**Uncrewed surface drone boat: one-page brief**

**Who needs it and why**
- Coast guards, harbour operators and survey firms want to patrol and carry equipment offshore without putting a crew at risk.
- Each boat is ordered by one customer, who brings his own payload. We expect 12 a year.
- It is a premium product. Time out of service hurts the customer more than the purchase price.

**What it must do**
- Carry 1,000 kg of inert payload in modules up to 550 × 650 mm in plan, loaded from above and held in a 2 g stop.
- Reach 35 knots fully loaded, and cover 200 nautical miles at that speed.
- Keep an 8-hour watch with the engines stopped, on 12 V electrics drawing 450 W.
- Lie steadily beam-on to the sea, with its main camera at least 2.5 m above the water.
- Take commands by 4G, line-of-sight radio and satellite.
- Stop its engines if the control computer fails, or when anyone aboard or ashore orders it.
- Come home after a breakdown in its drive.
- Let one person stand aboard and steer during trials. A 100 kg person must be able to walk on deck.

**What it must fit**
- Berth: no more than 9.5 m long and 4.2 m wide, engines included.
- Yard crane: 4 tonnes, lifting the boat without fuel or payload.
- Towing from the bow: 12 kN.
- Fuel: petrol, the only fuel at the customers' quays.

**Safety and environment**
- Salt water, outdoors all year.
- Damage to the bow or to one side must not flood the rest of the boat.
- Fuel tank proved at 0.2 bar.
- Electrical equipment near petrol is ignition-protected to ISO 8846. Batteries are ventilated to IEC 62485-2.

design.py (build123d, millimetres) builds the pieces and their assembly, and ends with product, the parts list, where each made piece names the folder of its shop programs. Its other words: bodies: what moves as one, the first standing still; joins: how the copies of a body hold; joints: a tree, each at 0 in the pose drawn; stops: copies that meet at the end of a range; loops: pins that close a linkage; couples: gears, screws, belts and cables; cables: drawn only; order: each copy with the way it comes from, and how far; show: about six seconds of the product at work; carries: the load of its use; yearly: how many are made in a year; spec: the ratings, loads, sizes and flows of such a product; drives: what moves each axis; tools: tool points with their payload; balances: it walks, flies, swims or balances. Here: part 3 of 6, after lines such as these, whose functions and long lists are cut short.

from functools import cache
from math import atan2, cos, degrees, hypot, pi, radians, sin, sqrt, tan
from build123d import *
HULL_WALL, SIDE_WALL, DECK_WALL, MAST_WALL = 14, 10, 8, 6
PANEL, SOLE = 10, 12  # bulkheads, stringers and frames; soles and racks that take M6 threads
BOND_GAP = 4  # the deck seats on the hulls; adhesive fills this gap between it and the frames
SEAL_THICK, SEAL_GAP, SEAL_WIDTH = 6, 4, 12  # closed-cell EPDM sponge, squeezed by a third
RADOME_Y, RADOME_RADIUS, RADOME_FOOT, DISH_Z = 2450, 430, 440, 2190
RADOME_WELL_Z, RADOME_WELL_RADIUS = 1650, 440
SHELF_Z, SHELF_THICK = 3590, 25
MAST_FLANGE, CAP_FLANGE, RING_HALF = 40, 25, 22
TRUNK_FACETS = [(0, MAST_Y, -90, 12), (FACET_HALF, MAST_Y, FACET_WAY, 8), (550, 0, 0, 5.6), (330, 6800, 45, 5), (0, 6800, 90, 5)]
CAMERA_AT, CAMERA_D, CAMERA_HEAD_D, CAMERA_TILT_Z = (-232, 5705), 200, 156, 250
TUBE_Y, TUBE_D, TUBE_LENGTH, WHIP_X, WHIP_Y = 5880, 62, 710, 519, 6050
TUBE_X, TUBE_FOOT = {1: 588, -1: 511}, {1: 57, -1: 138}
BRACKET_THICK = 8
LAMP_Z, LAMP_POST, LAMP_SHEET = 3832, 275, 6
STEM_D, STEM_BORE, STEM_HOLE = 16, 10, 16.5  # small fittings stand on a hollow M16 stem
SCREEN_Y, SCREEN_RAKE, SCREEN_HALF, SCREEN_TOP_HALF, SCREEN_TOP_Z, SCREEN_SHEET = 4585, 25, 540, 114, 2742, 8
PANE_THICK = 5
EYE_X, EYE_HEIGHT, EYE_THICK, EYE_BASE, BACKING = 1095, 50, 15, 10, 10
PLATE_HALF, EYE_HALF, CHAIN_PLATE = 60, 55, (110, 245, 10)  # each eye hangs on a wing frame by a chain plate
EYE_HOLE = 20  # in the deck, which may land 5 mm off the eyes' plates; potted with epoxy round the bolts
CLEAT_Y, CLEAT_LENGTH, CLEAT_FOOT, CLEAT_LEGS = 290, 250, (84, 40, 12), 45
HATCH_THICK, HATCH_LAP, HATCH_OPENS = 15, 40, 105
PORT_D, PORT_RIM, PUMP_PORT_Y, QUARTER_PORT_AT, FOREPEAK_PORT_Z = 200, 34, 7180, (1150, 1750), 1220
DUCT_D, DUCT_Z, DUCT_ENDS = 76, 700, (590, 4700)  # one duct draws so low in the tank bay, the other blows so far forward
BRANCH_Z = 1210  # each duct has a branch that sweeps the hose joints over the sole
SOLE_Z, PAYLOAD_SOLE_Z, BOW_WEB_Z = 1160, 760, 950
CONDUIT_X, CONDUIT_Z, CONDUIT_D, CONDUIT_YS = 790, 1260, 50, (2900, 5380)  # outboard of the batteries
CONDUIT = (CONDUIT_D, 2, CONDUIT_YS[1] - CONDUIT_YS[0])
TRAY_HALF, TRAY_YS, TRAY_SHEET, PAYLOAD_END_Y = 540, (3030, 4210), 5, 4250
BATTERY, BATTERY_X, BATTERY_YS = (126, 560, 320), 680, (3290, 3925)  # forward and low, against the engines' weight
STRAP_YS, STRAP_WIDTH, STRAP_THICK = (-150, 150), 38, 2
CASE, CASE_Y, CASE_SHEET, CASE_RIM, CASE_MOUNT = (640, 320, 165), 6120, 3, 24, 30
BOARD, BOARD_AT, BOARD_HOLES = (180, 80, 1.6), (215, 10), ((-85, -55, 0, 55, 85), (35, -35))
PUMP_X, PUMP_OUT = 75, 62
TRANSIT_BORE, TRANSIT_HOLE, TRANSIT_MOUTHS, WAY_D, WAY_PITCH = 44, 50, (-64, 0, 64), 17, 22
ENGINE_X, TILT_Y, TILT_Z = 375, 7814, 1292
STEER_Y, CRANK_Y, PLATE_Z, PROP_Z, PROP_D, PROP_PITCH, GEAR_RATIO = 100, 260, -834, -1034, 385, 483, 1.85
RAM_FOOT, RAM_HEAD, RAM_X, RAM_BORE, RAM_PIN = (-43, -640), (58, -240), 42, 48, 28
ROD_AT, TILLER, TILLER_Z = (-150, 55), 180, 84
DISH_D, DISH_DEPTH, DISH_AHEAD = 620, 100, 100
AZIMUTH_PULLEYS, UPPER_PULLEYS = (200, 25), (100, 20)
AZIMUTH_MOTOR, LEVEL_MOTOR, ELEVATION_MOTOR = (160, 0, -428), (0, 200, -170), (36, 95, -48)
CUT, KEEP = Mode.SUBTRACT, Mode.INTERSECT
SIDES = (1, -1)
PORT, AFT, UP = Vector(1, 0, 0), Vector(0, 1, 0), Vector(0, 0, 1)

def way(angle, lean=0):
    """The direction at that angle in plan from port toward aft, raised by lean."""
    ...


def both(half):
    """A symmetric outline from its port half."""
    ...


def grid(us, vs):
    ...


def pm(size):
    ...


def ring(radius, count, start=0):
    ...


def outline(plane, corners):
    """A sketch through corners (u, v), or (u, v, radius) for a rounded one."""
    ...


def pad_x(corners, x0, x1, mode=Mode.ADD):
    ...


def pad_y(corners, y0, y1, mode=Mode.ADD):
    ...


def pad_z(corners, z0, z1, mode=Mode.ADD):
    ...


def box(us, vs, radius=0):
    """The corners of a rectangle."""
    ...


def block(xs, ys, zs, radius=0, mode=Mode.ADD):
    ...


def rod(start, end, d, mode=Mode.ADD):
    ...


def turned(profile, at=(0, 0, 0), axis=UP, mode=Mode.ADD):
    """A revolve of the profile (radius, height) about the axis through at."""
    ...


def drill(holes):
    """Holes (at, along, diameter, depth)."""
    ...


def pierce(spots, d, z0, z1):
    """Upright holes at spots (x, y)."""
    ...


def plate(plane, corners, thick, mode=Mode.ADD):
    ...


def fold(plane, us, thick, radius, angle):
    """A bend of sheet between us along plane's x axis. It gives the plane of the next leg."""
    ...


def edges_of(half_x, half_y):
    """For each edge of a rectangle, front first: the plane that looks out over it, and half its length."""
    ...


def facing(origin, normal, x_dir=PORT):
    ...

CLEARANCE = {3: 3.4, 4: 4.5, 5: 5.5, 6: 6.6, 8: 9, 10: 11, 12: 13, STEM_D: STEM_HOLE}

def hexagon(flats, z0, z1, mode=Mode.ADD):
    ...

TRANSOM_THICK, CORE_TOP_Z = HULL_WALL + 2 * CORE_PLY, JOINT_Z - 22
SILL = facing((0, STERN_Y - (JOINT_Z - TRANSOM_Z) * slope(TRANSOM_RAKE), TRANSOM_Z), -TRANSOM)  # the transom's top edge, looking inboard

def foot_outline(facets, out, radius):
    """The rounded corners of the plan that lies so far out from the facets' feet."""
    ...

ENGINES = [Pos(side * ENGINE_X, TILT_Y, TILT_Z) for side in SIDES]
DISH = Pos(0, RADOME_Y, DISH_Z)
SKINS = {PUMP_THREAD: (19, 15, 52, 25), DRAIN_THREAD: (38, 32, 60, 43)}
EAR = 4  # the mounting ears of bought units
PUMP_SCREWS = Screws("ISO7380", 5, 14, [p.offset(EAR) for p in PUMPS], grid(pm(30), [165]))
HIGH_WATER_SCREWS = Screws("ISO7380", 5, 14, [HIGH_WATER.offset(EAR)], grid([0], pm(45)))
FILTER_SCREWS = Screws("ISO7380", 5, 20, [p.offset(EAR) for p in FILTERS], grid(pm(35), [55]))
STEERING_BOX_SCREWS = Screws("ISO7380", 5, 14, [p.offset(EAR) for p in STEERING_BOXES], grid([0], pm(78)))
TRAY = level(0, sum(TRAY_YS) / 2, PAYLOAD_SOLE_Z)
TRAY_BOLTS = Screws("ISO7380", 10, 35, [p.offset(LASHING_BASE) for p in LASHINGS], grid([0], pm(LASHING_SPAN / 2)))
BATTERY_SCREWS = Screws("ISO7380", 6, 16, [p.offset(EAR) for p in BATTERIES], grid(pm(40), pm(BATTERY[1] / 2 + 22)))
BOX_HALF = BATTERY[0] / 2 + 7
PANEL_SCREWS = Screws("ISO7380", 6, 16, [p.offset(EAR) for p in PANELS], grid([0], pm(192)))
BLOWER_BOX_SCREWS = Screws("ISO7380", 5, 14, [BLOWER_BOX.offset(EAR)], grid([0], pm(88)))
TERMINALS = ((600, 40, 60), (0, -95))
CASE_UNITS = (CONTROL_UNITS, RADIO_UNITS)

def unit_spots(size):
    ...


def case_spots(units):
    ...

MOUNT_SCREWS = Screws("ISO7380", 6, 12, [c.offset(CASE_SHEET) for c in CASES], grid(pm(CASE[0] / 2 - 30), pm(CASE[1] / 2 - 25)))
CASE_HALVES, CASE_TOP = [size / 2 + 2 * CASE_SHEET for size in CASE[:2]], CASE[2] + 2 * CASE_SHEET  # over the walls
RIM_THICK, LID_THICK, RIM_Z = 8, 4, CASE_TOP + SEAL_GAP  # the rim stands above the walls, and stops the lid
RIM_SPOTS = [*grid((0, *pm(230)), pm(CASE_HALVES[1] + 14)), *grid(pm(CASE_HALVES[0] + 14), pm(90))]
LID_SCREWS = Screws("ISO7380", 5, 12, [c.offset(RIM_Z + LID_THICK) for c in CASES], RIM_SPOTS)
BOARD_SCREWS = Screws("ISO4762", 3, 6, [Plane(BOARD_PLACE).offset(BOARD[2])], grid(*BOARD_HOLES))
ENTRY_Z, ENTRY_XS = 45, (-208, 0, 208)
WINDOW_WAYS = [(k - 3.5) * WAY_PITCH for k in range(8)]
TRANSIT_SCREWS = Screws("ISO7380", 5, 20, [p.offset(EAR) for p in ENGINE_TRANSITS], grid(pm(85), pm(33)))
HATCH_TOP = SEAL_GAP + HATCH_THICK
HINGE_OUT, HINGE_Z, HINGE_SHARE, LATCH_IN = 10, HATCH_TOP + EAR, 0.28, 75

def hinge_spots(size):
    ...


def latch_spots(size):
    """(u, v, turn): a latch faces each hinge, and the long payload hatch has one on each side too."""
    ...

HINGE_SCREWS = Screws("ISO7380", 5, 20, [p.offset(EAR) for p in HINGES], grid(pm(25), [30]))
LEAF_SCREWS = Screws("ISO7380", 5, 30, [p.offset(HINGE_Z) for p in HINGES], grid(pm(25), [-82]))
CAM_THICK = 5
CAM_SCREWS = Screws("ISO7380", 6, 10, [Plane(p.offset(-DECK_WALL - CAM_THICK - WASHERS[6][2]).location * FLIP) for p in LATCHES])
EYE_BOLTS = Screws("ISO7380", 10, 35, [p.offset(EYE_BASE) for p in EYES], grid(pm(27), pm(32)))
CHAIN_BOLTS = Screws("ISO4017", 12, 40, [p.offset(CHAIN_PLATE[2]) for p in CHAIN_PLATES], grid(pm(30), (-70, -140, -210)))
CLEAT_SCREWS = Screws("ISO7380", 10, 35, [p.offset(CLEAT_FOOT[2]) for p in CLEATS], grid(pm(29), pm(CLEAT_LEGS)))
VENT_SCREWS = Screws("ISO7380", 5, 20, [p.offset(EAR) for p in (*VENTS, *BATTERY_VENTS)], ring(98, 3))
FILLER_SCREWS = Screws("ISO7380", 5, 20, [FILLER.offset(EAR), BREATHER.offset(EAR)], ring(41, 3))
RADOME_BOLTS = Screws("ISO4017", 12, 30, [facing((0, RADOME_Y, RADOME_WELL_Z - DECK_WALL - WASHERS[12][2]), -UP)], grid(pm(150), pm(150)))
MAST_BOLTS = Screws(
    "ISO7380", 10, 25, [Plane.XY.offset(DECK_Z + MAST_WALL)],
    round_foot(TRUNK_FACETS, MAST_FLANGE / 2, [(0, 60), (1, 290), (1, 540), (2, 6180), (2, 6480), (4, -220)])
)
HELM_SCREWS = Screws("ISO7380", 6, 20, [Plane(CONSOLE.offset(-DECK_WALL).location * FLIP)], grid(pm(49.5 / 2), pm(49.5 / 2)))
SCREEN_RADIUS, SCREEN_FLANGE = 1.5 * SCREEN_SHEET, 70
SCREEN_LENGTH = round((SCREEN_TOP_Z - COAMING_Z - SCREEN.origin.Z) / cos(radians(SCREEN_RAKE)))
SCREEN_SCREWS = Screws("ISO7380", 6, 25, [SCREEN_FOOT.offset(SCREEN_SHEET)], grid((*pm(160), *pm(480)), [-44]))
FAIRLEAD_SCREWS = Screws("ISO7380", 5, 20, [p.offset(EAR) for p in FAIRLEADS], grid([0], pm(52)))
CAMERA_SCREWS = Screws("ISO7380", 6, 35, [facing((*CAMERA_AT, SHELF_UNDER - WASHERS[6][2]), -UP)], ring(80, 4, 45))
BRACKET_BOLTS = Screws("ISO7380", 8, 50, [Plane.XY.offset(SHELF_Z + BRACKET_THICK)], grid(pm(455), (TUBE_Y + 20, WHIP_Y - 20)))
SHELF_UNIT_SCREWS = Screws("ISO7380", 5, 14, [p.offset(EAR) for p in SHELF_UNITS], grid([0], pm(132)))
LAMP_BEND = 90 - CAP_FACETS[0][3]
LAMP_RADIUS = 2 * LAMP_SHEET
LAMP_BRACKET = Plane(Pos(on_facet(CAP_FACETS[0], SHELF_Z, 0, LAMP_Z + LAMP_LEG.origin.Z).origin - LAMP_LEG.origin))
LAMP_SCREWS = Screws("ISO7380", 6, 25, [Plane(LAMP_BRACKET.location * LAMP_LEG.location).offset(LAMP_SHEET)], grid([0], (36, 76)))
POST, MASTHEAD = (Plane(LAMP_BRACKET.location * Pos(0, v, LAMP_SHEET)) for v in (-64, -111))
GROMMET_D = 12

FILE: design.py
def make_payload_tray():
    t, long = TRAY_SHEET, (TRAY_YS[1] - TRAY_YS[0]) / 2
    with BuildPart() as tray:
        block(pm(TRAY_HALF), pm(long), (0, t))
        pierce([(x, y - TRAY.origin.Y) for x, y in TRAY_BOLTS.plan()], CLEARANCE[10], 0, t)
        for edge, run in edges_of(TRAY_HALF, long):
            side = fold(edge, pm(run - t), t, 1.5 * t, 90)
            plate(side, [(t - run, 0), (run - t, 0), (run - t, 90, 20), (t - run, 90, 20)], t)
    return tray.part


# ---------------------------------------------------------------- Electrics
def make_case(k):
    """A folded case. Its walls meet corner to corner, and are welded shut there. Lid and transits seal it against petrol vapour, and it
    is leak-tested as an ignition-protected enclosure to ISO 8846."""
    t = CASE_SHEET
    with BuildPart() as case:
        block(pm(CASE[0] / 2), pm(CASE[1] / 2), (0, t))
        for edge, run in edges_of(CASE[0] / 2, CASE[1] / 2):
            wall = fold(edge, pm(run - 1), t, t, 90)
            plate(wall, both([(run - 1, 0), (run + t - 0.3, t + 1), (run + t - 0.3, CASE[2])]), t)
        pierce(case_spots(CASE_UNITS[k]), CLEARANCE[4], 0, t)
        pierce(MOUNT_SCREWS.spots, CLEARANCE[6], 0, t)
        if k == 0:
            pierce([(BOARD_AT[0] + u, BOARD_AT[1] + v) for u, v in BOARD_SCREWS.spots], 4.2, 0, t)
        for x in ENTRY_XS:
            pad_y([(x + u, ENTRY_Z + v, r) for u, v, r in window(3.3)], -CASE_HALVES[1], t - CASE_HALVES[1], CUT)
    return case.part


def round_case(out, radius, thick, mode=Mode.ADD):
    block(pm(CASE_HALVES[0] + out), pm(CASE_HALVES[1] + out), (0, thick), radius, mode)


def make_case_rim():
    """The case's walls are drawn out against it and tacked before their corners are welded."""
    with BuildPart() as rim:
        round_case(CASE_RIM, 25, RIM_THICK)
        round_case(0, 1, RIM_THICK, CUT)
        pierce(RIM_SPOTS, LID_SCREWS.d, 0, RIM_THICK)
    return rim.part


def make_case_lid():
    with BuildPart() as lid:
        round_case(CASE_RIM, 25, LID_THICK)
        pierce(RIM_SPOTS, CLEARANCE[LID_SCREWS.d], 0, LID_THICK)
    return lid.part


def make_case_seal():
    """It is stuck under the lid, and presses on the walls' top edge."""
    with BuildPart() as seal:
        round_case(0, 1, SEAL_THICK)
        round_case(-SEAL_WIDTH, 6, SEAL_THICK, CUT)
    return seal.part


def make_rubber_mount():
    with BuildPart() as mount:
        turned([(0, -SOLE), (3, -SOLE), (3, 0), (12.5, 0), (12.5, CASE_MOUNT), (3, CASE_MOUNT), (3, CASE_MOUNT - 12), (0, CASE_MOUNT - 12)])
    return mount.part


@cache
def make_unit(size):
    """A boxed electronic unit, tapped underneath, with its plug on top."""
    with BuildPart() as unit:
        block(pm(size[0] / 2), pm(size[1] / 2), (0, size[2]), 4)
        pierce(unit_spots(size), 4, 0, 10)
        if size[1] > 100:
            for k in range(1, int(size[0] / 20)):  # cooling fins
                block((k * 20 - size[0] / 2 - 4, k * 20 - size[0] / 2 + 4), (-size[1] / 2, -20), (size[2] - 6, size[2]), mode=CUT)
        if size != TERMINALS[0]:
            rod((0, 0, size[2]), (0, 0, size[2] + 12), 16)
    return unit.part


def make_stop_board():
    with BuildPart() as board:
        block(pm(BOARD[0] / 2), pm(BOARD[1] / 2), (0, BOARD[2]))
        pierce(BOARD_SCREWS.spots, 3.2, 0, BOARD[2])
    return board.part


TRANSIT_FACE, TRANSIT_BACK = 14, -CASE_SHEET - 2


def window(grow=0):
    """The clear opening of a case's transit, larger by grow."""
    return box(pm(len(WINDOW_WAYS) * WAY_PITCH / 2 + 2 + grow), pm(TRANSIT_BORE / 2 + grow), 4 + grow)


def make_case_transit():
    with BuildPart() as frame:
        pad_z(window(11), 0, TRANSIT_FACE)
        pad_z(window(3), TRANSIT_BACK, 0)
        pad_z(window(), TRANSIT_BACK, TRANSIT_FACE, CUT)
    return frame.part


def make_flanged_transit():
    with BuildPart() as frame:
        block(pm(102), pm(44), (0, EAR), 8)
        pierce(TRANSIT_SCREWS.spots, CLEARANCE[TRANSIT_SCREWS.d], 0, EAR)
        for u in TRANSIT_MOUTHS:
            rod((u, 0, EAR), (u, 0, TRANSIT_FACE), TRANSIT_HOLE + 8)
            rod((u, 0, TRANSIT_BACK), (u, 0, 0), TRANSIT_HOLE - 1)
        pierce(grid(TRANSIT_MOUTHS, [0]), TRANSIT_BORE, TRANSIT_BACK, TRANSIT_FACE)
    return frame.part


def make_transit_insert(in_window=False):
    """It is split, and shut round the cables after their plugs have passed. Its layers peel to each cable's size"""
    with BuildPart() as insert:
        if in_window:
            pad_z(window(), TRANSIT_BACK, TRANSIT_FACE)
        else:
            rod((0, 0, TRANSIT_BACK), (0, 0, TRANSIT_FACE), TRANSIT_BORE)
        pierce(grid(WINDOW_WAYS if in_window else pm(WAY_PITCH / 2), [0]), WAY_D, TRANSIT_BACK, TRANSIT_FACE)
    return insert.part


def make_conduit_seal():
    """A split bung round the cable, so that no vapour passes the conduit."""
    bore = CONDUIT_D / 2 - CONDUIT[1]
    with BuildPart() as bung:
        turned([(4.5, -30), (bore, -30), (bore, 0), (CONDUIT_D / 2, 0), (CONDUIT_D / 2, 5), (4.5, 5)])
    return bung.part


def eared_box(size, screws):
    """A bought enclosure with an ear at each end."""
    reach = max(v for u, v in screws.spots) + 10
    block(pm(size[0] / 2), pm(size[1] / 2), (0, size[2]), 8)
    block(pm(max(u for u, v in screws.spots) + 20), pm(reach), (0, EAR), 6)
    pierce(screws.spots, CLEARANCE[screws.d], 0, EAR)


def make_battery_box():
    with BuildPart() as tub:
        eared_box((2 * BOX_HALF, BATTERY[1] + 14, 150), BATTERY_SCREWS)
        block(pm(BATTERY[0] / 2 + 1), pm(BATTERY[1] / 2 + 1), (EAR + 4, 150), 4, CUT)
    return tub.part


POLE_X, POLE_Y, POLE_D, POLE_HEIGHT, FUSE_HEIGHT = 35, 250, 18, 20, 44
POLE_Z = PAYLOAD_SOLE_Z + EAR + 4 + BATTERY[2]


def make_battery():
    with BuildPart() as battery:
        block(pm(BATTERY[0] / 2), pm(BATTERY[1] / 2), (0, BATTERY[2]), 6)
        for x in pm(POLE_X):
            rod((x, POLE_Y, BATTERY[2]), (x, POLE_Y, BATTERY[2] + POLE_HEIGHT), POLE_D)
    return battery.part


def make_pole_fuse():
    """It is clamped on the plus pole, and its boot covers the pole."""
    with BuildPart() as fuse:
        block(pm(17), pm(17), (0, FUSE_HEIGHT), 6)
        pierce([(0, 0)], POLE_D, 0, POLE_HEIGHT)
    return fuse.part


def make_battery_strap():
    """It passes over the battery, down through two slots and under the sole."""
    half, top = BATTERY[0] / 2, EAR + 4 + BATTERY[2]
    with BuildPart() as strap:
        for t, mode in ((STRAP_THICK, Mode.ADD), (0, CUT)):
            pad_y(both([(BOX_HALF + t, -PANEL - t), (BOX_HALF + t, 150), (half + t, top + t)]), -STRAP_WIDTH / 2, STRAP_WIDTH / 2, mode)
    return strap.part


PANEL_BOX = (150, 360, 90)


def make_battery_switch():
    with BuildPart() as switch:
        eared_box(PANEL_BOX, PANEL_SCREWS)
        for y in (-110, 0, 110):
            turned([(0, 0), (30, 0), (26, 18), (0, 18)], (38, y, PANEL_BOX[2]))
    return switch.part


def make_fuse_block():
    with BuildPart() as fuses:
        eared_box(PANEL_BOX, PANEL_SCREWS)
        block((-65, -5), pm(160), (PANEL_BOX[2], PANEL_BOX[2] + 14), 5)
    return fuses.part


def make_contactor_panel():
    with BuildPart() as panel:
        eared_box(PANEL_BOX, PANEL_SCREWS)
        for x in pm(35):  # a contactor for each steering actuator
            turned([(0, 0), (30, 0), (30, 24, 6), (0, 24)], (x, 100, PANEL_BOX[2]))
        block((-65, -5), (-160, 30), (PANEL_BOX[2], PANEL_BOX[2] + 14), 5)
    return panel.part


def make_steering_box():
    with BuildPart() as unit:
        eared_box((85, 135, 56), STEERING_BOX_SCREWS)
    return unit.part


BLOWER_BOX_SIZE, HIGH_WATER_SIZE = (80, 150, 45), (44, 70, 42)


def make_blower_controller():
    with BuildPart() as unit:
        eared_box(BLOWER_BOX_SIZE, BLOWER_BOX_SCREWS)
    return unit.part


def make_high_water_switch():
    with BuildPart() as switch:
        eared_box(HIGH_WATER_SIZE, HIGH_WATER_SCREWS)
    return switch.part


def make_bilge_pump():
    """z is away from its bulkhead, y is up."""
    with BuildPart() as pump:
        turned([(0, 0), (55, 0), (55, 45), (42, 60), (42, 150, 12), (0, 150)], (0, 0, PUMP_OUT), AFT)
        block(pm(42), (20, 180), (0, EAR), 6)
        block(pm(15), (20, 130), (EAR, 30))
        rod((0, 30, 100), (0, 30, 140), 20)
        pierce(PUMP_SCREWS.spots, CLEARANCE[5], 0, EAR)
    return pump.part


SKIN_THREAD, SKIN_LENGTH = 28, 60


def make_skin_fitting(d):
    hose, bore, flange = (size / 2 for size in SKINS[d][:3])
    with BuildPart() as fitting:
        turned([
            (bore, 3), (flange - 2, 3), (flange, 0), (d / 2, 0), (d / 2, -SKIN_THREAD), (hose, -SKIN_THREAD), (hose, 6 - SKIN_LENGTH),
            (hose + 0.7, 5 - SKIN_LENGTH), (hose - 0.5, -SKIN_LENGTH), (bore, -SKIN_LENGTH)
        ])
    return fitting.part


def make_scupper():
    """It lines a drain through the transom. Its flap keeps the sea out of the splash well."""
    with BuildPart() as scupper:
        turned([(11, 3), (20, 3), (20, 0), (12.35, 0), (12.35, -TRANSOM_THICK), (11, -TRANSOM_THICK)])
        rod((0, 0, 3), (0, 0, 4.5), 32)
    return scupper.part

def make_port_ring(d, screws):
    r = d / 2
    with BuildPart() as port:
        turned([(r - 8, -18), (r - 2, -18), (r - 2, 0), (r + PORT_RIM, 0), (r + PORT_RIM, EAR), (r - 8, EAR)])
        pierce(screws.spots, CLEARANCE[screws.d], 0, EAR)
    return port.part


def make_drain_plug():
    """Its socket is bonded into the bulkhead, and the captive plug is turned by its wing."""
    with BuildPart() as plug:
        turned([(0, -PANEL), (12.35, -PANEL), (12.35, 0), (20, 0), (20, 3), (14, 3), (14, 8), (0, 8)])
        block(pm(12), pm(2.5), (8, 22), 2)
    return plug.part


def make_port_lid(d):
    """It is turned into its ring, onto an O-ring. Its ribbed underside is drawn solid"""
    r = d / 2
    with BuildPart() as lid:
        turned([(0, -14), (r - 8, -14), (r - 8, EAR), (r + 4, EAR), (r + 2, EAR + 4), (0, EAR + 4)])
        block(pm(50), pm(5), (EAR + 4, EAR + 16), 4)
    return lid.part


def make_fuel_filter():
    """A water-separating filter with a shut-off valve in its head. z is away from its wall, y is up."""
    with BuildPart() as unit:
        block(pm(48), (-20, 70), (0, EAR), 6)
        block(pm(50), (-20, 25), (EAR, 110))
        turned([(0, -20), (46, -20), (46, -150, 8), (36, -150), (36, -210, 14), (0, -210)], (0, 0, 60), AFT)
        rod((0, 25, 80), (0, 40, 80), 30)
        pierce(FILTER_SCREWS.spots, CLEARANCE[FILTER_SCREWS.d], 0, EAR)
    return unit.part


# ---------------------------------------------------------------- Deck fittings
def make_hatch(size):
    """A flat hatch with its hinges at +y"""
    wide, long = size
    with BuildPart() as hatch:
        block(pm(wide / 2), pm(long / 2), (0, HATCH_THICK), 60)
        pierce([spot[:2] for spot in latch_spots(size)], LATCH_D + 0.6, 0, HATCH_THICK)
        pierce([(x + u, y + v) for x, y in hinge_spots(size) for u, v in LEAF_SCREWS.spots], CLEARANCE[LEAF_SCREWS.d], 0, HATCH_THICK)
    return hatch.part


def make_hatch_seal(size):
    with BuildPart() as seal:
        for inset, mode in ((10, Mode.ADD), (10 + SEAL_WIDTH, CUT)):
            block(pm(size[0] / 2 - inset), pm(size[1] / 2 - inset), (0, SEAL_THICK), 60 - inset, mode)
    return seal.part


def make_hinge_foot():
    """The fixed leaf of a locking hinge, with its pin and the lug that stops the hatch."""
    lug = [(-r * cos(radians(HATCH_OPENS)), HINGE_Z + r * sin(radians(HATCH_OPENS))) for r in (7.5, 16)]
    with BuildPart() as leaf:
        block(pm(38), (-6, 42), (0, EAR), 5)
        for xs in ((-38, -20), (20, 38)):
            pad_x([(-7, EAR), (12, EAR), (7, HINGE_Z + 7, 6), (-7, HINGE_Z + 7, 6)], *xs)
        pad_x([(7.5, EAR), (18, EAR), (14, lug[1][1]), lug[1], lug[0], (7.5, lug[0][1] - 3)], -19, 19)
        rod((-38, 0, HINGE_Z), (38, 0, HINGE_Z), 6)
        pierce(HINGE_SCREWS.spots, CLEARANCE[5], 0, EAR)
    return leaf.part


def make_hinge_leaf():
    with BuildPart() as leaf:
        pad_z([(-19.8, 0), (-19.8, -30), (-38, -45), (-38, -94, 5), (38, -94, 5), (38, -45), (19.8, -30), (19.8, 0)], HATCH_TOP, HINGE_Z)
        rod((-19.8, 0, HINGE_Z), (19.8, 0, HINGE_Z), 13)
        rod((-20, 0, HINGE_Z), (20, 0, HINGE_Z), 6.05, CUT)
        pierce(LEAF_SCREWS.spots, CLEARANCE[5], HATCH_TOP, HINGE_Z)
    return leaf.part


LATCH_D, LATCH_TOP, LATCH_HALF, LATCH_TURN, LATCH_RAMP = 30, HATCH_TOP + 3, 11, 90, (18, 3.6)
LATCH_SQUARE, LATCH_KEY, LATCH_TAP = 8, 1.5, (-DECK_WALL - CAM_THICK + 0.5, -1)


def make_latch_body():
    """Its flange lies on the hatch, and a nut draws it down. A pocket in its bore stops the spindle's key at both ends of the turn."""
    foot = -DECK_WALL + 0.1
    with BuildPart() as body:
        turned([(6.05, LATCH_TOP), (20, LATCH_TOP), (22, HATCH_TOP), (LATCH_D / 2, HATCH_TOP), (LATCH_D / 2, foot), (6.05, foot)])
        block((-LATCH_KEY - 0.05, 9.5), (-LATCH_KEY - 0.05, 9.5), (10, LATCH_TOP), mode=CUT)
    return body.part


def make_latch_spindle():
    """It is turned by a key. Its head bears on the body's flange, and its square carries the cam."""
    with BuildPart() as spindle:
        turned([(0, -DECK_WALL), (6, -DECK_WALL), (6, LATCH_TOP + 0.1), (15, LATCH_TOP + 0.1), (14, LATCH_TOP + 5), (0, LATCH_TOP + 5)])
        block((0, 9), pm(LATCH_KEY), (11, LATCH_TOP + 0.1))
        block(pm(LATCH_SQUARE / 2), pm(LATCH_SQUARE / 2), (LATCH_TAP[0], -DECK_WALL))
        pierce([(0, 0)], CAM_SCREWS.d, *LATCH_TAP)
        hexagon(8, LATCH_TOP, LATCH_TOP + 5, CUT)
    return spindle.part


def make_latch_cam():
    """The ramp on its leading side rides under the deck, and draws the hatch onto its seal."""
    tip, top, (run, rise) = HATCH_LAP - LATCH_IN - 20, -DECK_WALL, LATCH_RAMP
    with BuildPart() as cam:
        block(pm(LATCH_HALF), (tip, LATCH_HALF), (top - CAM_THICK, top), 8)
        pad_y([(-LATCH_HALF, top), (-LATCH_HALF, top - rise), (run - LATCH_HALF, top)], tip, -LATCH_HALF - 4, CUT)
        block(pm(LATCH_SQUARE / 2 + 0.05), pm(LATCH_SQUARE / 2 + 0.05), (top - CAM_THICK, top), mode=CUT)
    return cam.part


def make_eye_base():
    with BuildPart() as base:
        block(pm(45), pm(EYE_HALF), (0, EYE_BASE), 12)
        pierce(EYE_BOLTS.spots, CLEARANCE[EYE_BOLTS.d], 0, EYE_BASE)
    return base.part


def make_backing_plate(screws, half=100):
    """A tapped plate that is bonded under the deck"""
    with BuildPart() as backing:
        block(pm(PLATE_HALF), pm(half), (0, BACKING), 20)
        pierce(screws.spots, screws.d, 0, BACKING)
    return backing.part


def make_eye_bond():
    """The adhesive between an eye's backing plate and the deck"""
    with BuildPart() as bond:
        block(pm(PLATE_HALF), pm(EYE_HALF), (0, BOND_GAP), 20)
        pierce(EYE_BOLTS.spots, EYE_HOLE, 0, BOND_GAP)
    return bond.part


def make_chain_plate():
    """It is welded under an eye's backing plate, and bolted through the wing frame"""
    wide, deep, thick = CHAIN_PLATE
    with BuildPart() as strap:
        pad_z([(wide / 2, 0), (-wide / 2, 0), (-wide / 2, -deep, 20), (wide / 2, -deep, 20)], 0, thick)
        pierce(CHAIN_BOLTS.spots, CLEARANCE[CHAIN_BOLTS.d], 0, thick)
    return strap.part


def make_mast_ring():
    """The tapped ring under the deck that the mast is bolted to"""
    with BuildPart() as backing:
        extrude(outline(Plane.XY, foot_outline(TRUNK_FACETS, MAST_FLANGE / 2 + RING_HALF, 30)), BACKING)
        extrude(outline(Plane.XY, foot_outline(TRUNK_FACETS, MAST_FLANGE / 2 - RING_HALF, 10)), BACKING, mode=CUT)
        pierce(MAST_BOLTS.plan(), MAST_BOLTS.d, 0, BACKING)
    return backing.part


def make_lifting_eye():
    high = EYE_HEIGHT - EYE_BASE
    with BuildPart() as eye:
        pad_z([(-48, 0), (48, 0), (26, high, 20), (-26, high, 20)], 0, EYE_THICK)
        pierce([(0, high / 2)], 18, 0, EYE_THICK)
    return eye.part


def make_cleat():
    """An open-base cleat on two feet, for 14 mm line."""
    (wide, long, thick), tip, horn = CLEAT_FOOT, CLEAT_LENGTH / 2, 44
    with BuildPart() as cleat:
        for y in pm(CLEAT_LEGS):
            block(pm(wide / 2), (y - long / 2, y + long / 2), (0, thick), 14)
            block(pm(12), (y - 19, y + 19), (thick, horn), 9)
        turned([(0, -tip), (8, -tip, 6), (14, -70), (14, 70), (8, tip, 6), (0, tip)], (0, 0, horn), AFT)
        pierce(CLEAT_SCREWS.spots, CLEARANCE[CLEAT_SCREWS.d], 0, thick)
    return cleat.part


VENT_DEPTH, BATTERY_VENT_DEPTH, TEE_ENDS, TEE_BRANCH, FILLER_TAIL = 225, 60, (-50, 130), 90, 80


def make_vent():
    """A low baffled cowl with the blower in its throat"""
    with BuildPart() as vent:
        turned([
            (50, -170), (34, -195), (34, -VENT_DEPTH), (38, -VENT_DEPTH), (38, -196), (54, -171), (54, 0), (108, 0), (108, EAR), (54, EAR),
            (54, 28), (50, 28)
        ])
        turned([(0, 42), (86, 42, 14), (86, 18), (83, 18), (83, 39, 11), (0, 39)])
        for x, y in ring(52, 4, 45):
            rod((x, y, 20), (x, y, 40), 8)
        rod((0, 0, -160), (0, 0, -70), 44)
        block(pm(52), pm(2), (-150, -110))
        pierce(VENT_SCREWS.spots, CLEARANCE[5], 0, EAR)
    return vent.part


def make_battery_vent():
    """A baffled cowl with 60 cm2 clear. Four 200 Ah batteries on boost charge need 54 cm2 in and out, to IEC 62485-2"""
    with BuildPart() as vent:
        turned([(50, -BATTERY_VENT_DEPTH), (54, -BATTERY_VENT_DEPTH), (54, 0), (108, 0), (108, EAR), (54, EAR), (54, 28), (50, 28)])
        turned([(0, 53), (86, 53, 14), (86, 22), (83, 22), (83, 50, 11), (0, 50)])
        for x, y in ring(52, 4, 45):
            rod((x, y, 20), (x, y, 51), 8)
        pierce(VENT_SCREWS.spots, CLEARANCE[5], 0, EAR)
    return vent.part


def make_duct_tee():
    """Its flange is bonded on the sole. The branch points along x"""
    branch = BRANCH_Z - SOLE_Z
    with BuildPart() as tee:
        rod((0, 0, 0), (0, 0, EAR), DUCT_D + 44)
        for d, mode in ((DUCT_D, Mode.ADD), (DUCT_D - 5, CUT)):
            rod((0, 0, TEE_ENDS[0]), (0, 0, TEE_ENDS[1]), d + 2, mode)
            rod((0, 0, branch), (TEE_BRANCH, 0, branch), d, mode)
    return tee.part


def make_deck_fill():
    """For 38 mm hose, with its cap"""
    with BuildPart() as fill:
        turned([(16, -FILLER_TAIL), (19, -FILLER_TAIL), (19, 0), (50, 0), (50, EAR), (30, EAR), (28, 12), (0, 12), (0, 2), (16, 2)])
        pierce(FILLER_SCREWS.spots, CLEARANCE[5], 0, EAR)
    return fill.part


def make_breather():
    """For 16 mm hose. Its hood opens downward, over a flame screen; y is up"""
    with BuildPart() as breather:
        turned([(6, -FILLER_TAIL), (8, -FILLER_TAIL), (8, 0), (50, 0), (50, EAR), (6, EAR)])
        block(pm(14), (-46, 16), (EAR, 32), 4)
        block(pm(11), (-50, 12), (EAR, 29), 2, CUT)
        pierce(FILLER_SCREWS.spots, CLEARANCE[5], 0, EAR)
    return breather.part


# ---------------------------------------------------------------- Crew position
def make_screen_frame():
    t, top, bar = SCREEN_SHEET, SCREEN_LENGTH, 55
    with BuildPart() as frame:
        pad_z([(-SCREEN_HALF, -SCREEN_FLANGE, 10), (SCREEN_HALF, -SCREEN_FLANGE, 10), (SCREEN_HALF, 0), (-SCREEN_HALF, 0)], 0, t)
        pierce(SCREEN_SCREWS.spots, CLEARANCE[6], 0, t)
        leg = fold(Plane.XY, pm(SCREEN_HALF), t, SCREEN_RADIUS, 90 - SCREEN_RAKE)
        plate(leg, both([(SCREEN_HALF, 0), (SCREEN_HALF, 24), (SCREEN_TOP_HALF, top - bar), (SCREEN_TOP_HALF, top)]), t)
        plate(leg, [(u, v, 10) for u, v in both([(SCREEN_HALF - 86, 44), (SCREEN_TOP_HALF - 60, top - bar)])], t, CUT)
    return frame.part


def make_screen_pane():
    with BuildPart() as pane:
        pad_z([(u, v, 10) for u, v in both([(SCREEN_HALF - 18, 20), (SCREEN_TOP_HALF - 44, SCREEN_LENGTH - 30)])], 0, PANE_THICK)
    return pane.part


def stem(panel):
    """The hollow M16 stem under a fitting that stands on a panel so thick."""
    turned(box((STEM_BORE / 2, STEM_D / 2), (-panel - 12, 0)))


def make_helm():
    with BuildPart() as helm:
        turned([(0, 0), (55, 0), (55, 30), (36, 135, 6), (9.6, 135), (9.6, 95), (0, 95)])
        pierce(HELM_SCREWS.spots, 6, 0, 15)
    return helm.part


def make_helm_wheel():
    with BuildPart() as wheel:
        turned([(0, 96), (9.5, 96), (9.5, 136), (28, 136), (28, 167, 6), (0, 167)])
        turned(box((139, 161), (141, 163), 10))
        for turn in (90, 210, 330):
            plate(Plane(Pos(0, 0, 147) * Rot(0, 0, turn)), box((10, 150), pm(12)), 10)
    return wheel.part


def make_stop_button():
    with BuildPart() as button:
        stem(DECK_WALL)
        turned([(0, 0), (22, 0), (22, 14), (10, 14), (10, 24), (20, 24), (20, 36, 8), (0, 38)])
    return button.part


def make_lanyard_switch():
    with BuildPart() as switch:
        stem(DECK_WALL)
        turned([(0, 0), (16, 0), (16, 14), (5, 14), (5, 20), (9, 20), (9, 26), (0, 26)])
    return switch.part


def make_key_switch():
    with BuildPart() as switch:
        stem(DECK_WALL)
        turned([(0, 0), (15, 0), (15, 8), (11, 12), (0, 12)])
        block(pm(1.2), pm(4), (6, 12), mode=CUT)
    return switch.part


LEVER_Z, LEVER_SWING = 60, 60


def make_control_head():
    stop = LEVER_SWING + 14
    with BuildPart() as head:
        stem(DECK_WALL)
        pad_x([(-55, 0), (55, 0), (50, 160, 25), (-50, 160, 25)], -28, 28)
        rod((0, 0, LEVER_Z), (28, 0, LEVER_Z), 14.1, CUT)
        for side in SIDES:
            y, z = side * 41.3 * sin(radians(stop)), LEVER_Z + 41.3 * cos(radians(stop))
            rod((28, y, z), (40, y, z), 10)
    return head.part


def make_control_lever():
    with BuildPart() as lever:
        rod((1, 0, LEVER_Z), (88, 0, LEVER_Z), 14)
        rod((34, 0, LEVER_Z), (34, 0, LEVER_Z + 48), 10)
        rod((81, 0, LEVER_Z), (53, 0, 195), 10)
        with Locations((53, 0, 197)):
            Sphere(11)
    return lever.part


def make_fairlead():
    with BuildPart() as fairlead:
        block(pm(28), pm(62), (0, EAR), 10)
        pad_y([(-28, EAR), (28, EAR), (28, 26, 9), (-28, 26, 9)], -40, 40)
        rod((-30, 0, 13), (30, 0, 13), 16, CUT)
        pierce(FAIRLEAD_SCREWS.spots, CLEARANCE[5], 0, EAR)
    return fairlead.part


# ---------------------------------------------------------------- Mast fittings
def make_antenna_bracket(side):
    out, inboard = TUBE_X[side] + 26, 432
    with BuildPart() as bracket:
        pad_z([
            (side * u, v, 10) for u,
            v in ((inboard, TUBE_Y - 28), (out, TUBE_Y - 28), (out, TUBE_Y + 28), (WHIP_X + 26, WHIP_Y + 26), (inboard, WHIP_Y + 26))
        ], 0, BRACKET_THICK)
        pierce([(side * TUBE_X[side], TUBE_Y), (side * WHIP_X, WHIP_Y)], STEM_HOLE, 0, BRACKET_THICK)
        pierce([s for s in BRACKET_BOLTS.plan() if s[0] * side > 0], CLEARANCE[8], 0, BRACKET_THICK)
    return bracket.part


def make_tube_antenna(side):
    """x is outboard. The sheath leans 2 degrees inboard."""
    with BuildPart() as antenna:
        turned([
            (0, 0), (TUBE_D / 2, 0), (TUBE_D / 2, TUBE_LENGTH - 12), (TUBE_D / 2 + 1.5, TUBE_LENGTH - 12),
            (TUBE_D / 2 + 1.5, TUBE_LENGTH, 3), (0, TUBE_LENGTH)
        ], (0, 0, TUBE_FOOT[side]), way(180, 88))
    return antenna.part


def make_tube_mount(side):
    foot = TUBE_FOOT[side]
    with BuildPart() as mount:
        stem(BRACKET_THICK)
        turned([(0, 0), (20, 0), (20, 10), (14, 10), (14, foot - 8), (0, foot - 8)])
        turned(box((0, TUBE_D / 2 + 3), (-12, 0)), (0, 0, foot), way(180, 88))
        for z in range(18, foot - 25, 60):  # clamps
            block(pm(26), pm(17), (z, z + 14), 6)
        if side < 0:
            for x in pm(21):
                rod((x, 0, 20), (x, 0, foot - 6), 8)
    return mount.part


WHIP_MOUNT = 90


def make_whip(side):
    """Port: a slim whip with a knob; starboard: a stout one. Both lean outboard."""
    profile = [
        (0, 0), (12, 0), (10, 60), (7, 1280), (10, 1284), (10, 1296, 4), (0, 1296)
    ] if side > 0 else [(0, 0), (14, 0), (12, 1445), (15, 1450), (15, 1470, 5), (0, 1470)]
    with BuildPart() as whip:
        turned(profile, (0, 0, WHIP_MOUNT), way(0, 87.2 if side > 0 else 88.5))
    return whip.part


def make_whip_mount(side):
    """A mount with a 1 inch 14 ferrule. The port one has a ground radial, and a clamp stud with two nuts."""
    with BuildPart() as mount:
        stem(BRACKET_THICK)
        turned([
            (0, 0), (19, 0), (19, 10), (13, 10), (13, WHIP_MOUNT - 28), (19, WHIP_MOUNT - 28), (19, WHIP_MOUNT - 10), (0, WHIP_MOUNT - 10)
        ])
        turned(box((0, 15), (-14, 0)), (0, 0, WHIP_MOUNT), way(0, 87.2 if side > 0 else 88.5))
        if side > 0:
            rod((0, 0, 70), (-92, 0, 70), 7)
            rod((-40, 0, 2), (-40, 0, 70), 6)
            block((0, 42), pm(7), (22, 30))
            rod((35, 0, 2), (35, 0, 52), 8)
            for z in (15, 30):
                pad_z([(35 + u, v) for u, v in ring(7.5, 6)], z, z + 7)
    return mount.part


def make_dome_base():
    with BuildPart() as base:
        stem(SHELF_THICK)
        turned([(0, 0), (68, 0), (68, 26), (65, 28), (65, 58, 10), (54, 66), (54, 88, 6), (0, 88)])
    return base.part


def make_dome_glass():
    with BuildPart() as glass:
        turned([(0, 88), (46, 88), (46, 140, 45), (0, 140)])
    return glass.part


def make_weather_sensor():
    with BuildPart() as sensor:
        stem(SHELF_THICK)
        turned([(0, 0), (20, 0), (20, 8), (11, 8), (11, 88), (20, 92), (22, 118), (37, 126), (37, 166), (0, 166)])
        for x, y in ring(29, 4, 45):
            rod((x, y, 166), (x, y, 186), 9)
        turned([(0, 186), (37, 186), (35, 224, 10), (0, 224)])
    return sensor.part


def make_lamp_bracket():
    t = LAMP_SHEET
    with BuildPart() as bracket:
        pad_z([(-28, -140, 24), (28, -140, 24), (28, 0), (-28, 0)], 0, t)
        pierce([(0, p.origin.Y - LAMP_BRACKET.origin.Y) for p in (POST, MASTHEAD)], STEM_HOLE, 0, t)
        leg = fold(Plane.XY, pm(28), t, LAMP_RADIUS, LAMP_BEND)
        plate(leg, [(-28, 0), (28, 0), (28, 44), (14, 88, 6), (-14, 88, 6), (-28, 44)], t)
        drill([(leg.from_local_coords(spot), leg.z_dir, CLEARANCE[6], t) for spot in LAMP_SCREWS.spots])
    return bracket.part


POST_D, POST_THREAD, POST_RELIEF, POST_ROOT = 20, 16, 3, 13.2


def make_lamp_post():
    """A tube with an M16 thread at each end."""
    r, root = STEM_D / 2, POST_ROOT / 2
    end = [
        (POST_D / 2, 0), (root, 0), (root, POST_RELIEF), (r, POST_RELIEF), (r, POST_THREAD - r + root), (root, POST_THREAD),
        (STEM_BORE / 2, POST_THREAD)
    ]
    with BuildPart() as post:
        turned([*((u, LAMP_POST + v) for u, v in end), *((u, -v) for u, v in reversed(end))])
    return post.part


def make_masthead_lamp():
    with BuildPart() as lamp:
        stem(LAMP_SHEET)
        turned([(0, 0), (30, 0), (30, 14), (26, 14), (26, 50), (30, 50), (30, 62, 5), (14, 70), (14, 104, 6), (0, 104)])
    return lamp.part


def make_top_lamp():
    with BuildPart() as lamp:
        turned([(STEM_D / 2, 0), (14, 0), (14, 14), (31, 22), (31, 34), (0, 34), (0, 20), (STEM_D / 2, 20)])
    return lamp.part


def make_top_lens():
    with BuildPart() as lens:
        turned([(0, 34), (26, 34), (20, 68, 16), (0, 72)])
    return lens.part


def make_side_light():
    with BuildPart() as light:
        stem(MAST_WALL)
        block(pm(50), pm(40), (0, 46), 22)
        fillet(light.edges().group_by(Axis.Z)[-1], 16)
    return light.part


def make_grommet():
    with BuildPart() as grommet:
        turned([
            (3.6, -MAST_WALL - 4), (GROMMET_D / 2 - 0.5, -MAST_WALL - 4), (GROMMET_D / 2 + 1, -MAST_WALL), (GROMMET_D / 2, -MAST_WALL),
            (GROMMET_D / 2, 0), (12, 0), (9, 10), (3.6, 10)
        ])
    return grommet.part


SHELF_BOX = (90, 240, 60)


def make_shelf_unit(domes):
    """The satellite compass or the junction box under the cap"""
    with BuildPart() as unit:
        eared_box(SHELF_BOX, SHELF_UNIT_SCREWS)
        for y in pm(75) if domes else ():
            turned([(0, 0), (40, 0), (40, 24, 20), (0, 24)], (0, y, SHELF_BOX[2]))
    return unit.part


# ---------------------------------------------------------------- Pan-tilt camera
CAMERA_SEAM, HEAD_HALF = 65, 42
HEAD = (0, 0, CAMERA_TILT_Z)


def make_camera_base():
    with BuildPart() as base:
        turned([(6, 0), (CAMERA_D / 2, 0), (CAMERA_D / 2, CAMERA_SEAM), (60, CAMERA_SEAM), (60, 55), (56, 55), (56, 8), (6, 8)])
        pierce(CAMERA_SCREWS.spots, 6, 0, 14)
    return base.part


def make_pan_motor():
    """A hollow-shaft geared stepper with the slip ring in its bore"""
    with BuildPart() as motor:
        turned([(0, 8), (40, 8), (40, 52), (12.05, 52), (12.05, 30), (0, 30)])
    return motor.part


def make_pan_output():
    with BuildPart() as output:
        turned([(0, 30.1), (12, 30.1), (12, 56), (45, 56), (45, CAMERA_SEAM + 1), (0, CAMERA_SEAM + 1)])
    return output.part


def make_pan_bearing():
    with BuildPart() as bearing:
        turned(box((45.05, 60), (55, CAMERA_SEAM)))
    return bearing.part


def make_camera_yoke():
    r, head = CAMERA_D / 2, CAMERA_HEAD_D / 2
    with BuildPart() as yoke:
        turned([
            (0, CAMERA_SEAM + 1), (r, CAMERA_SEAM + 1), (r, 168, 22), (head, 168), (head, CAMERA_TILT_Z + head + 2, head - 8),
            (0, CAMERA_TILT_Z + head + 2)
        ])
        turned([(0, CAMERA_SEAM + 6), (r - 5, CAMERA_SEAM + 6), (r - 5, 150), (0, 150)], mode=CUT)
        rod((-HEAD_HALF - 1, 0, CAMERA_TILT_Z), (HEAD_HALF + 1, 0, CAMERA_TILT_Z), 2 * head + 14, CUT)
        block(pm(HEAD_HALF + 1), pm(r), (168, CAMERA_TILT_Z), mode=CUT)
        rod((-56, 0, CAMERA_TILT_Z), (68, 0, CAMERA_TILT_Z), 42, CUT)
        rod((-49, 0, 140), (-49, 0, CAMERA_TILT_Z), 8, CUT)
        rod((58, 0, 140), (58, 0, CAMERA_TILT_Z), 8, CUT)
        rod((0, 0, CAMERA_SEAM), (0, 0, 80), 12, CUT)
    return yoke.part


def make_tilt_motor():
    with BuildPart() as motor:
        turned([(6.05, HEAD_HALF + 1), (21, HEAD_HALF + 1), (21, 68), (0, 68), (0, 56), (6.05, 56)], HEAD, PORT)
    return motor.part


def make_tilt_output():
    with BuildPart() as output:
        turned(box((0, 6), (HEAD_HALF, 55.9)), HEAD, PORT)
    return output.part


def make_tilt_bearing():
    with BuildPart() as bearing:
        turned(box((10.05, 21), (HEAD_HALF + 1, HEAD_HALF + 3)), HEAD, -PORT)
    return bearing.part


def head_shell(mode=Mode.ADD):
    r = CAMERA_HEAD_D / 2
    turned([(0, -HEAD_HALF), (r - 9, -HEAD_HALF), (r + 6, 0, 100), (r - 9, HEAD_HALF), (0, HEAD_HALF)], HEAD, PORT, mode)
    turned([(0, 3 - HEAD_HALF), (r - 12, 3 - HEAD_HALF), (r - 12, HEAD_HALF - 3), (0, HEAD_HALF - 3)], HEAD, PORT, CUT)


def window_cut(mode):
    pad_y(box(pm(38), (CAMERA_TILT_Z - 68, CAMERA_TILT_Z + 62), 22), -100, 0, mode)


def make_camera_head():
    with BuildPart() as head:
        head_shell()
        window_cut(CUT)
        rod((-HEAD_HALF - 3, 0, CAMERA_TILT_Z), (-HEAD_HALF, 0, CAMERA_TILT_Z), 20)
        rod((-60, 0, CAMERA_TILT_Z), (-30, 0, CAMERA_TILT_Z), 10, CUT)
    return head.part


def make_camera_window():
    with BuildPart() as window:
        head_shell()
        window_cut(KEEP)
    return window.part


def make_camera_block():
    """Zoom lens, sensor and video board"""
    with BuildPart() as camera:
        block((-22, HEAD_HALF - 3), (-25, 48), (CAMERA_TILT_Z - 26, CAMERA_TILT_Z + 26), 3)
        rod((0, -25, CAMERA_TILT_Z), (0, -56, CAMERA_TILT_Z), 42)
    return camera.part


def make_camera_board():
    with BuildPart() as board:
        block(pm(50), (20, 70), (CAMERA_SEAM + 6, CAMERA_SEAM + 20), 3)
    return board.part


# ---------------------------------------------------------------- Satellite terminal
PAN_Z, PAN_RIM, RADOME_WALL = RADOME_WELL_Z - DISH_Z, -400, 3
BASE_Z, TABLE_Z, COLUMN_Y = -478, -385, 200
COUNTERWEIGHT, COUNTERWEIGHT_Y = (200, 80, 30), -195
BELT_WIDTH, MOTOR_LENGTH = 12, 50


def make_radome():
    inner = RADOME_RADIUS - RADOME_WALL
    with BuildPart() as radome:
        with BuildSketch(Plane.XZ):
            with BuildLine():
                CenterArc((0, 0), RADOME_RADIUS, 0, 90)
                CenterArc((0, 0), inner, 0, 90)
                Line((0, inner), (0, RADOME_RADIUS))
                Polyline((RADOME_RADIUS, 0), (RADOME_FOOT, PAN_RIM), (RADOME_FOOT - RADOME_WALL, PAN_RIM), (inner, 0))
            make_face()
        revolve(axis=Axis.Z)
        # The mould's seam runs up its front
        pad_x([(1 - RADOME_RADIUS, 0), (1 - RADOME_FOOT, PAN_RIM), (-RADOME_FOOT - 5, PAN_RIM), (-RADOME_RADIUS - 5, 0)], -2, 2, CUT)
    return radome.part


def make_radome_pan():
    with BuildPart() as pan:
        floor = PAN_Z + SEAL_GAP  # it stands on its four bosses
        turned([
            (12, floor), (340, floor), (RADOME_FOOT, PAN_RIM - 20), (RADOME_FOOT, PAN_RIM), (RADOME_FOOT - 8, PAN_RIM),
            (RADOME_FOOT - 8, PAN_RIM - 20), (337, floor + 5), (12, floor + 5)
        ])
        for x, y in RADOME_BOLTS.spots:
            rod((x, y, PAN_Z), (x, y, PAN_Z + 26), 44)
        pierce(RADOME_BOLTS.spots, 12, PAN_Z, PAN_Z + 23)
    return pan.part


def make_isolator():
    with BuildPart() as isolator:
        turned([(0, PAN_Z + 26), (22, PAN_Z + 26), (17, PAN_Z + 40), (22, BASE_Z - 8), (0, BASE_Z - 8)])
    return isolator.part


def make_pedestal_base():
    """Base plate and hollow spindle"""
    with BuildPart() as base:
        block(pm(195), pm(195), (BASE_Z - 8, BASE_Z), 50)
        turned([(0, BASE_Z), (32, BASE_Z), (32, BASE_Z + 10), (25, BASE_Z + 10), (25, TABLE_Z), (0, TABLE_Z)])
        pierce([(0, 0)], 30, BASE_Z - 8, TABLE_Z)
    return base.part


def make_ring(bore, outside, wide):
    """A sealed bearing, a seal or a washer."""
    with BuildPart() as piece:
        turned(box((bore / 2, outside / 2), (0, wide)))
    return piece.part


def make_rotary_joint():
    with BuildPart() as joint:
        turned([(0, BASE_Z - 8), (15, BASE_Z - 8), (15, TABLE_Z + 14), (0, TABLE_Z + 14)])
    return joint.part


def make_turntable():
    """Hub with the azimuth pulley, arm, and the column with the cross-level bearing housing"""
    belt = AZIMUTH_MOTOR[2] + 4
    with BuildPart() as table:
        turned([
            (40, BASE_Z + 10), (50, BASE_Z + 10), (50, belt), (AZIMUTH_PULLEYS[0] / 2, belt),
            (AZIMUTH_PULLEYS[0] / 2, belt + BELT_WIDTH + 2), (50, belt + BELT_WIDTH + 2), (50, TABLE_Z + 1), (40, TABLE_Z + 1)
        ])
        block(pm(60), (COUNTERWEIGHT_Y, COLUMN_Y + 15), (TABLE_Z + 1, TABLE_Z + 11), 10)
        pierce([(0, 0)], 34, TABLE_Z, TABLE_Z + 11)
        pad_y([(-55, TABLE_Z + 11), (55, TABLE_Z + 11), (36, 36, 30), (-36, 36, 30)], COLUMN_Y, COLUMN_Y + 15)
        for x in (-44, 38):
            pad_x([(110, TABLE_Z + 11), (COLUMN_Y, TABLE_Z + 11), (COLUMN_Y, -220)], x, x + 6)
        rod((0, COLUMN_Y - 50, 0), (0, COLUMN_Y, 0), 64)
        rod((0, COLUMN_Y - 50, 0), (0, COLUMN_Y + 15, 0), 47, CUT)
        rod(LEVEL_MOTOR, Vector(LEVEL_MOTOR) + AFT * 15, 12, CUT)
    return table.part


def make_counterweight():
    """On the turntable's arm, opposite the column: the azimuth axis stays balanced when the boat heels"""
    wide, long, thick = COUNTERWEIGHT
    with BuildPart() as weight:
        block(pm(wide / 2), (COUNTERWEIGHT_Y - long, COUNTERWEIGHT_Y), (TABLE_Z + 11 - thick, TABLE_Z + 11), 10)
    return weight.part


def make_level_beam():
    """The cross-level shaft with its pulley, the elevation axle and the elevation motor's bracket"""
    with BuildPart() as beam:
        block(pm(35), (-30, 40), pm(30), 4)
        turned([
            (0, 40), (16, 40), (16, COLUMN_Y - 50.1), (12.5, COLUMN_Y - 50.1), (12.5, COLUMN_Y + 19), (UPPER_PULLEYS[0] / 2, COLUMN_Y + 19),
            (UPPER_PULLEYS[0] / 2, COLUMN_Y + 21 + BELT_WIDTH), (0, COLUMN_Y + 21 + BELT_WIDTH)
        ], axis=AFT)
        rod((-63, 0, 0), (63, 0, 0), 20)
        block((-22, -14), (70, 120), (-75, 0))
        block((-22, 0), (70, 120), (-14, 0))
    return beam.part


def make_elevation_frame():
    with BuildPart() as frame:
        block(pm(63), (-DISH_AHEAD, 8 - DISH_AHEAD), pm(70))
        for x in (-63, 55):
            pad_x([(8 - DISH_AHEAD, -70), (110, -55, 15), (110, 55, 15), (8 - DISH_AHEAD, 70)], x, x + 8)
        rod((ELEVATION_MOTOR[0] + 4, 0, 0), (55, 0, 0), UPPER_PULLEYS[0])
        rod((-55, 0, 0), (-35.1, 0, 0), 36)
        rod((35.1, 0, 0), (55, 0, 0), 36)
        rod((-63, 0, 0), (63, 0, 0), 20.1, CUT)
    return frame.part


def make_dish_motor():
    """A brushless motor with encoder. z = 0 is its shaft's face."""
    with BuildPart() as motor:
        turned([(0, -MOTOR_LENGTH), (25, -MOTOR_LENGTH), (25, 0), (4.05, 0), (4.05, -30), (0, -30)])
    return motor.part


def make_dish_rotor(pulley, out):
    with BuildPart() as rotor:
        turned([(0, -29.9), (4, -29.9), (4, out), (pulley / 2, out), (pulley / 2, out + BELT_WIDTH + 2), (0, out + BELT_WIDTH + 2)])
    return rotor.part


def make_belt(pulleys, apart):
    """The small pulley lies at the origin and the large one along x."""
    with BuildPart() as belt:
        for thick, mode in ((2, Mode.ADD), (0, CUT)):
            large, small = pulleys[0] / 2 + thick, pulleys[1] / 2 + thick
            c = -(large - small) / apart
            s = sqrt(1 - c * c)
            with BuildSketch():
                with BuildLine():
                    ThreePointArc((small * c, small * s), (-small, 0), (small * c, -small * s))
                    ThreePointArc((apart + large * c, large * s), (apart + large, 0), (apart + large * c, -large * s))
                    for side in SIDES:
                        Line((small * c, side * small * s), (apart + large * c, side * large * s))
                make_face()
            extrude(amount=BELT_WIDTH, mode=mode)
    return belt.part


def make_reflector():
    depth = lambda r: DISH_AHEAD + DISH_DEPTH * max(r**2 - 60**2, 0) / ((DISH_D / 2) ** 2 - 60**2)
    with BuildPart() as dish:
        with BuildSketch():
            with BuildLine():
                for t in (0, 2):
                    ThreePointArc(*((r, -depth(r) - t) for r in (60, 200, DISH_D / 2)))
                Line((DISH_D / 2, -depth(DISH_D / 2)), (DISH_D / 2, -depth(DISH_D / 2) - 2))
                Polyline((60, -DISH_AHEAD), (0, -DISH_AHEAD), (0, -DISH_AHEAD - 2), (60, -DISH_AHEAD - 2))
            make_face()
        revolve(axis=Axis.Y)
    return dish.part


def make_feed():
    with BuildPart() as feed:
        turned([(0, DISH_AHEAD + 2), (30, DISH_AHEAD + 2), (13, DISH_AHEAD + 30), (13, 320), (36, 354), (36, 360), (0, 360)], axis=-AFT)
    return feed.part


def make_dish_box(side):
    """The transceiver and the pedestal's controller, which balance the reflector."""
    with BuildPart() as unit:
        pad_x(box((-20, 138), pm(52), 6), *sorted((side * 63.2, side * 140)))
        block((side * 63, side * 64), (30, 100), pm(45))
        for k in range(6):
            block((side * 128, side * 140), pm(140), (k * 16 - 44, k * 16 - 36), mode=CUT)
    return unit.part


# The shaft face of each motor, x toward its large pulley; then the pulleys' distance and how far the pulley stands out
DISH_MOTORS = [
    (facing(at, axis, toward), toward.length, out) for at, axis, toward,
    out in (
        (AZIMUTH_MOTOR, UP, Vector(-AZIMUTH_MOTOR[0], 0, 0), 4), (LEVEL_MOTOR, AFT, Vector(0, 0, -LEVEL_MOTOR[2]), 19),
        (ELEVATION_MOTOR, PORT, Vector(0, -ELEVATION_MOTOR[1], -ELEVATION_MOTOR[2]), 4)
    )
]


def belt_place(k):
    plane, apart, out = DISH_MOTORS[k]
    return DISH * plane.offset(out + 1).location


# ---------------------------------------------------------------- Outboards
MOUNT = Plane(ENGINES[0].inverse() * Pos(ENGINE_X, 0, 0) * SILL.location)  # the transom's top edge, from the tilt axis

RAM = facing((0, *RAM_FOOT), Vector(0, *RAM_HEAD) - Vector(0, *RAM_FOOT))
RAM_LENGTH = hypot(RAM_HEAD[0] - RAM_FOOT[0], RAM_HEAD[1] - RAM_FOOT[1])
RAM_BARREL, RAM_PUMP, LUG_HALF = 350, (45, -5), 24
PAN_FOOT, PAN_TOP, LEG_FOOT, SWIVEL_FOOT, BRACKET_FOOT = 125, 260, -747, -557, -640
MOUNT_ZS = ((25.2, TILLER_Z), (SWIVEL_FOOT - 40, SWIVEL_FOOT - 0.2))
# Rows: height, front, back, half width
PAN_ROWS = [(PAN_FOOT, 0, 640, 195), (175, -70, 722, 244), (PAN_TOP, -108, 768, 264)]
COWL_ROWS = [PAN_ROWS[-1], (420, -112, 777, 268), (600, -82, 763, 263), (740, -5, 718, 232), (810, 105, 640, 170), (836, 215, 550, 98)]
LEG_ROWS = [(LEG_FOOT, 160, 540, 50), (-607, 178, 505, 56), (-300, 182, 515, 76), (-20, 178, 585, 122), (PAN_FOOT, 170, 620, 172)]
STRUT_ROWS = [(PROP_Z + 30, 135, 470, 27), (PLATE_Z, 155, 500, 36), (LEG_FOOT, 160, 540, 50)]
PROP_AT, RIGGING = (0, 0, PROP_Z), Vector(130, -125, 215)
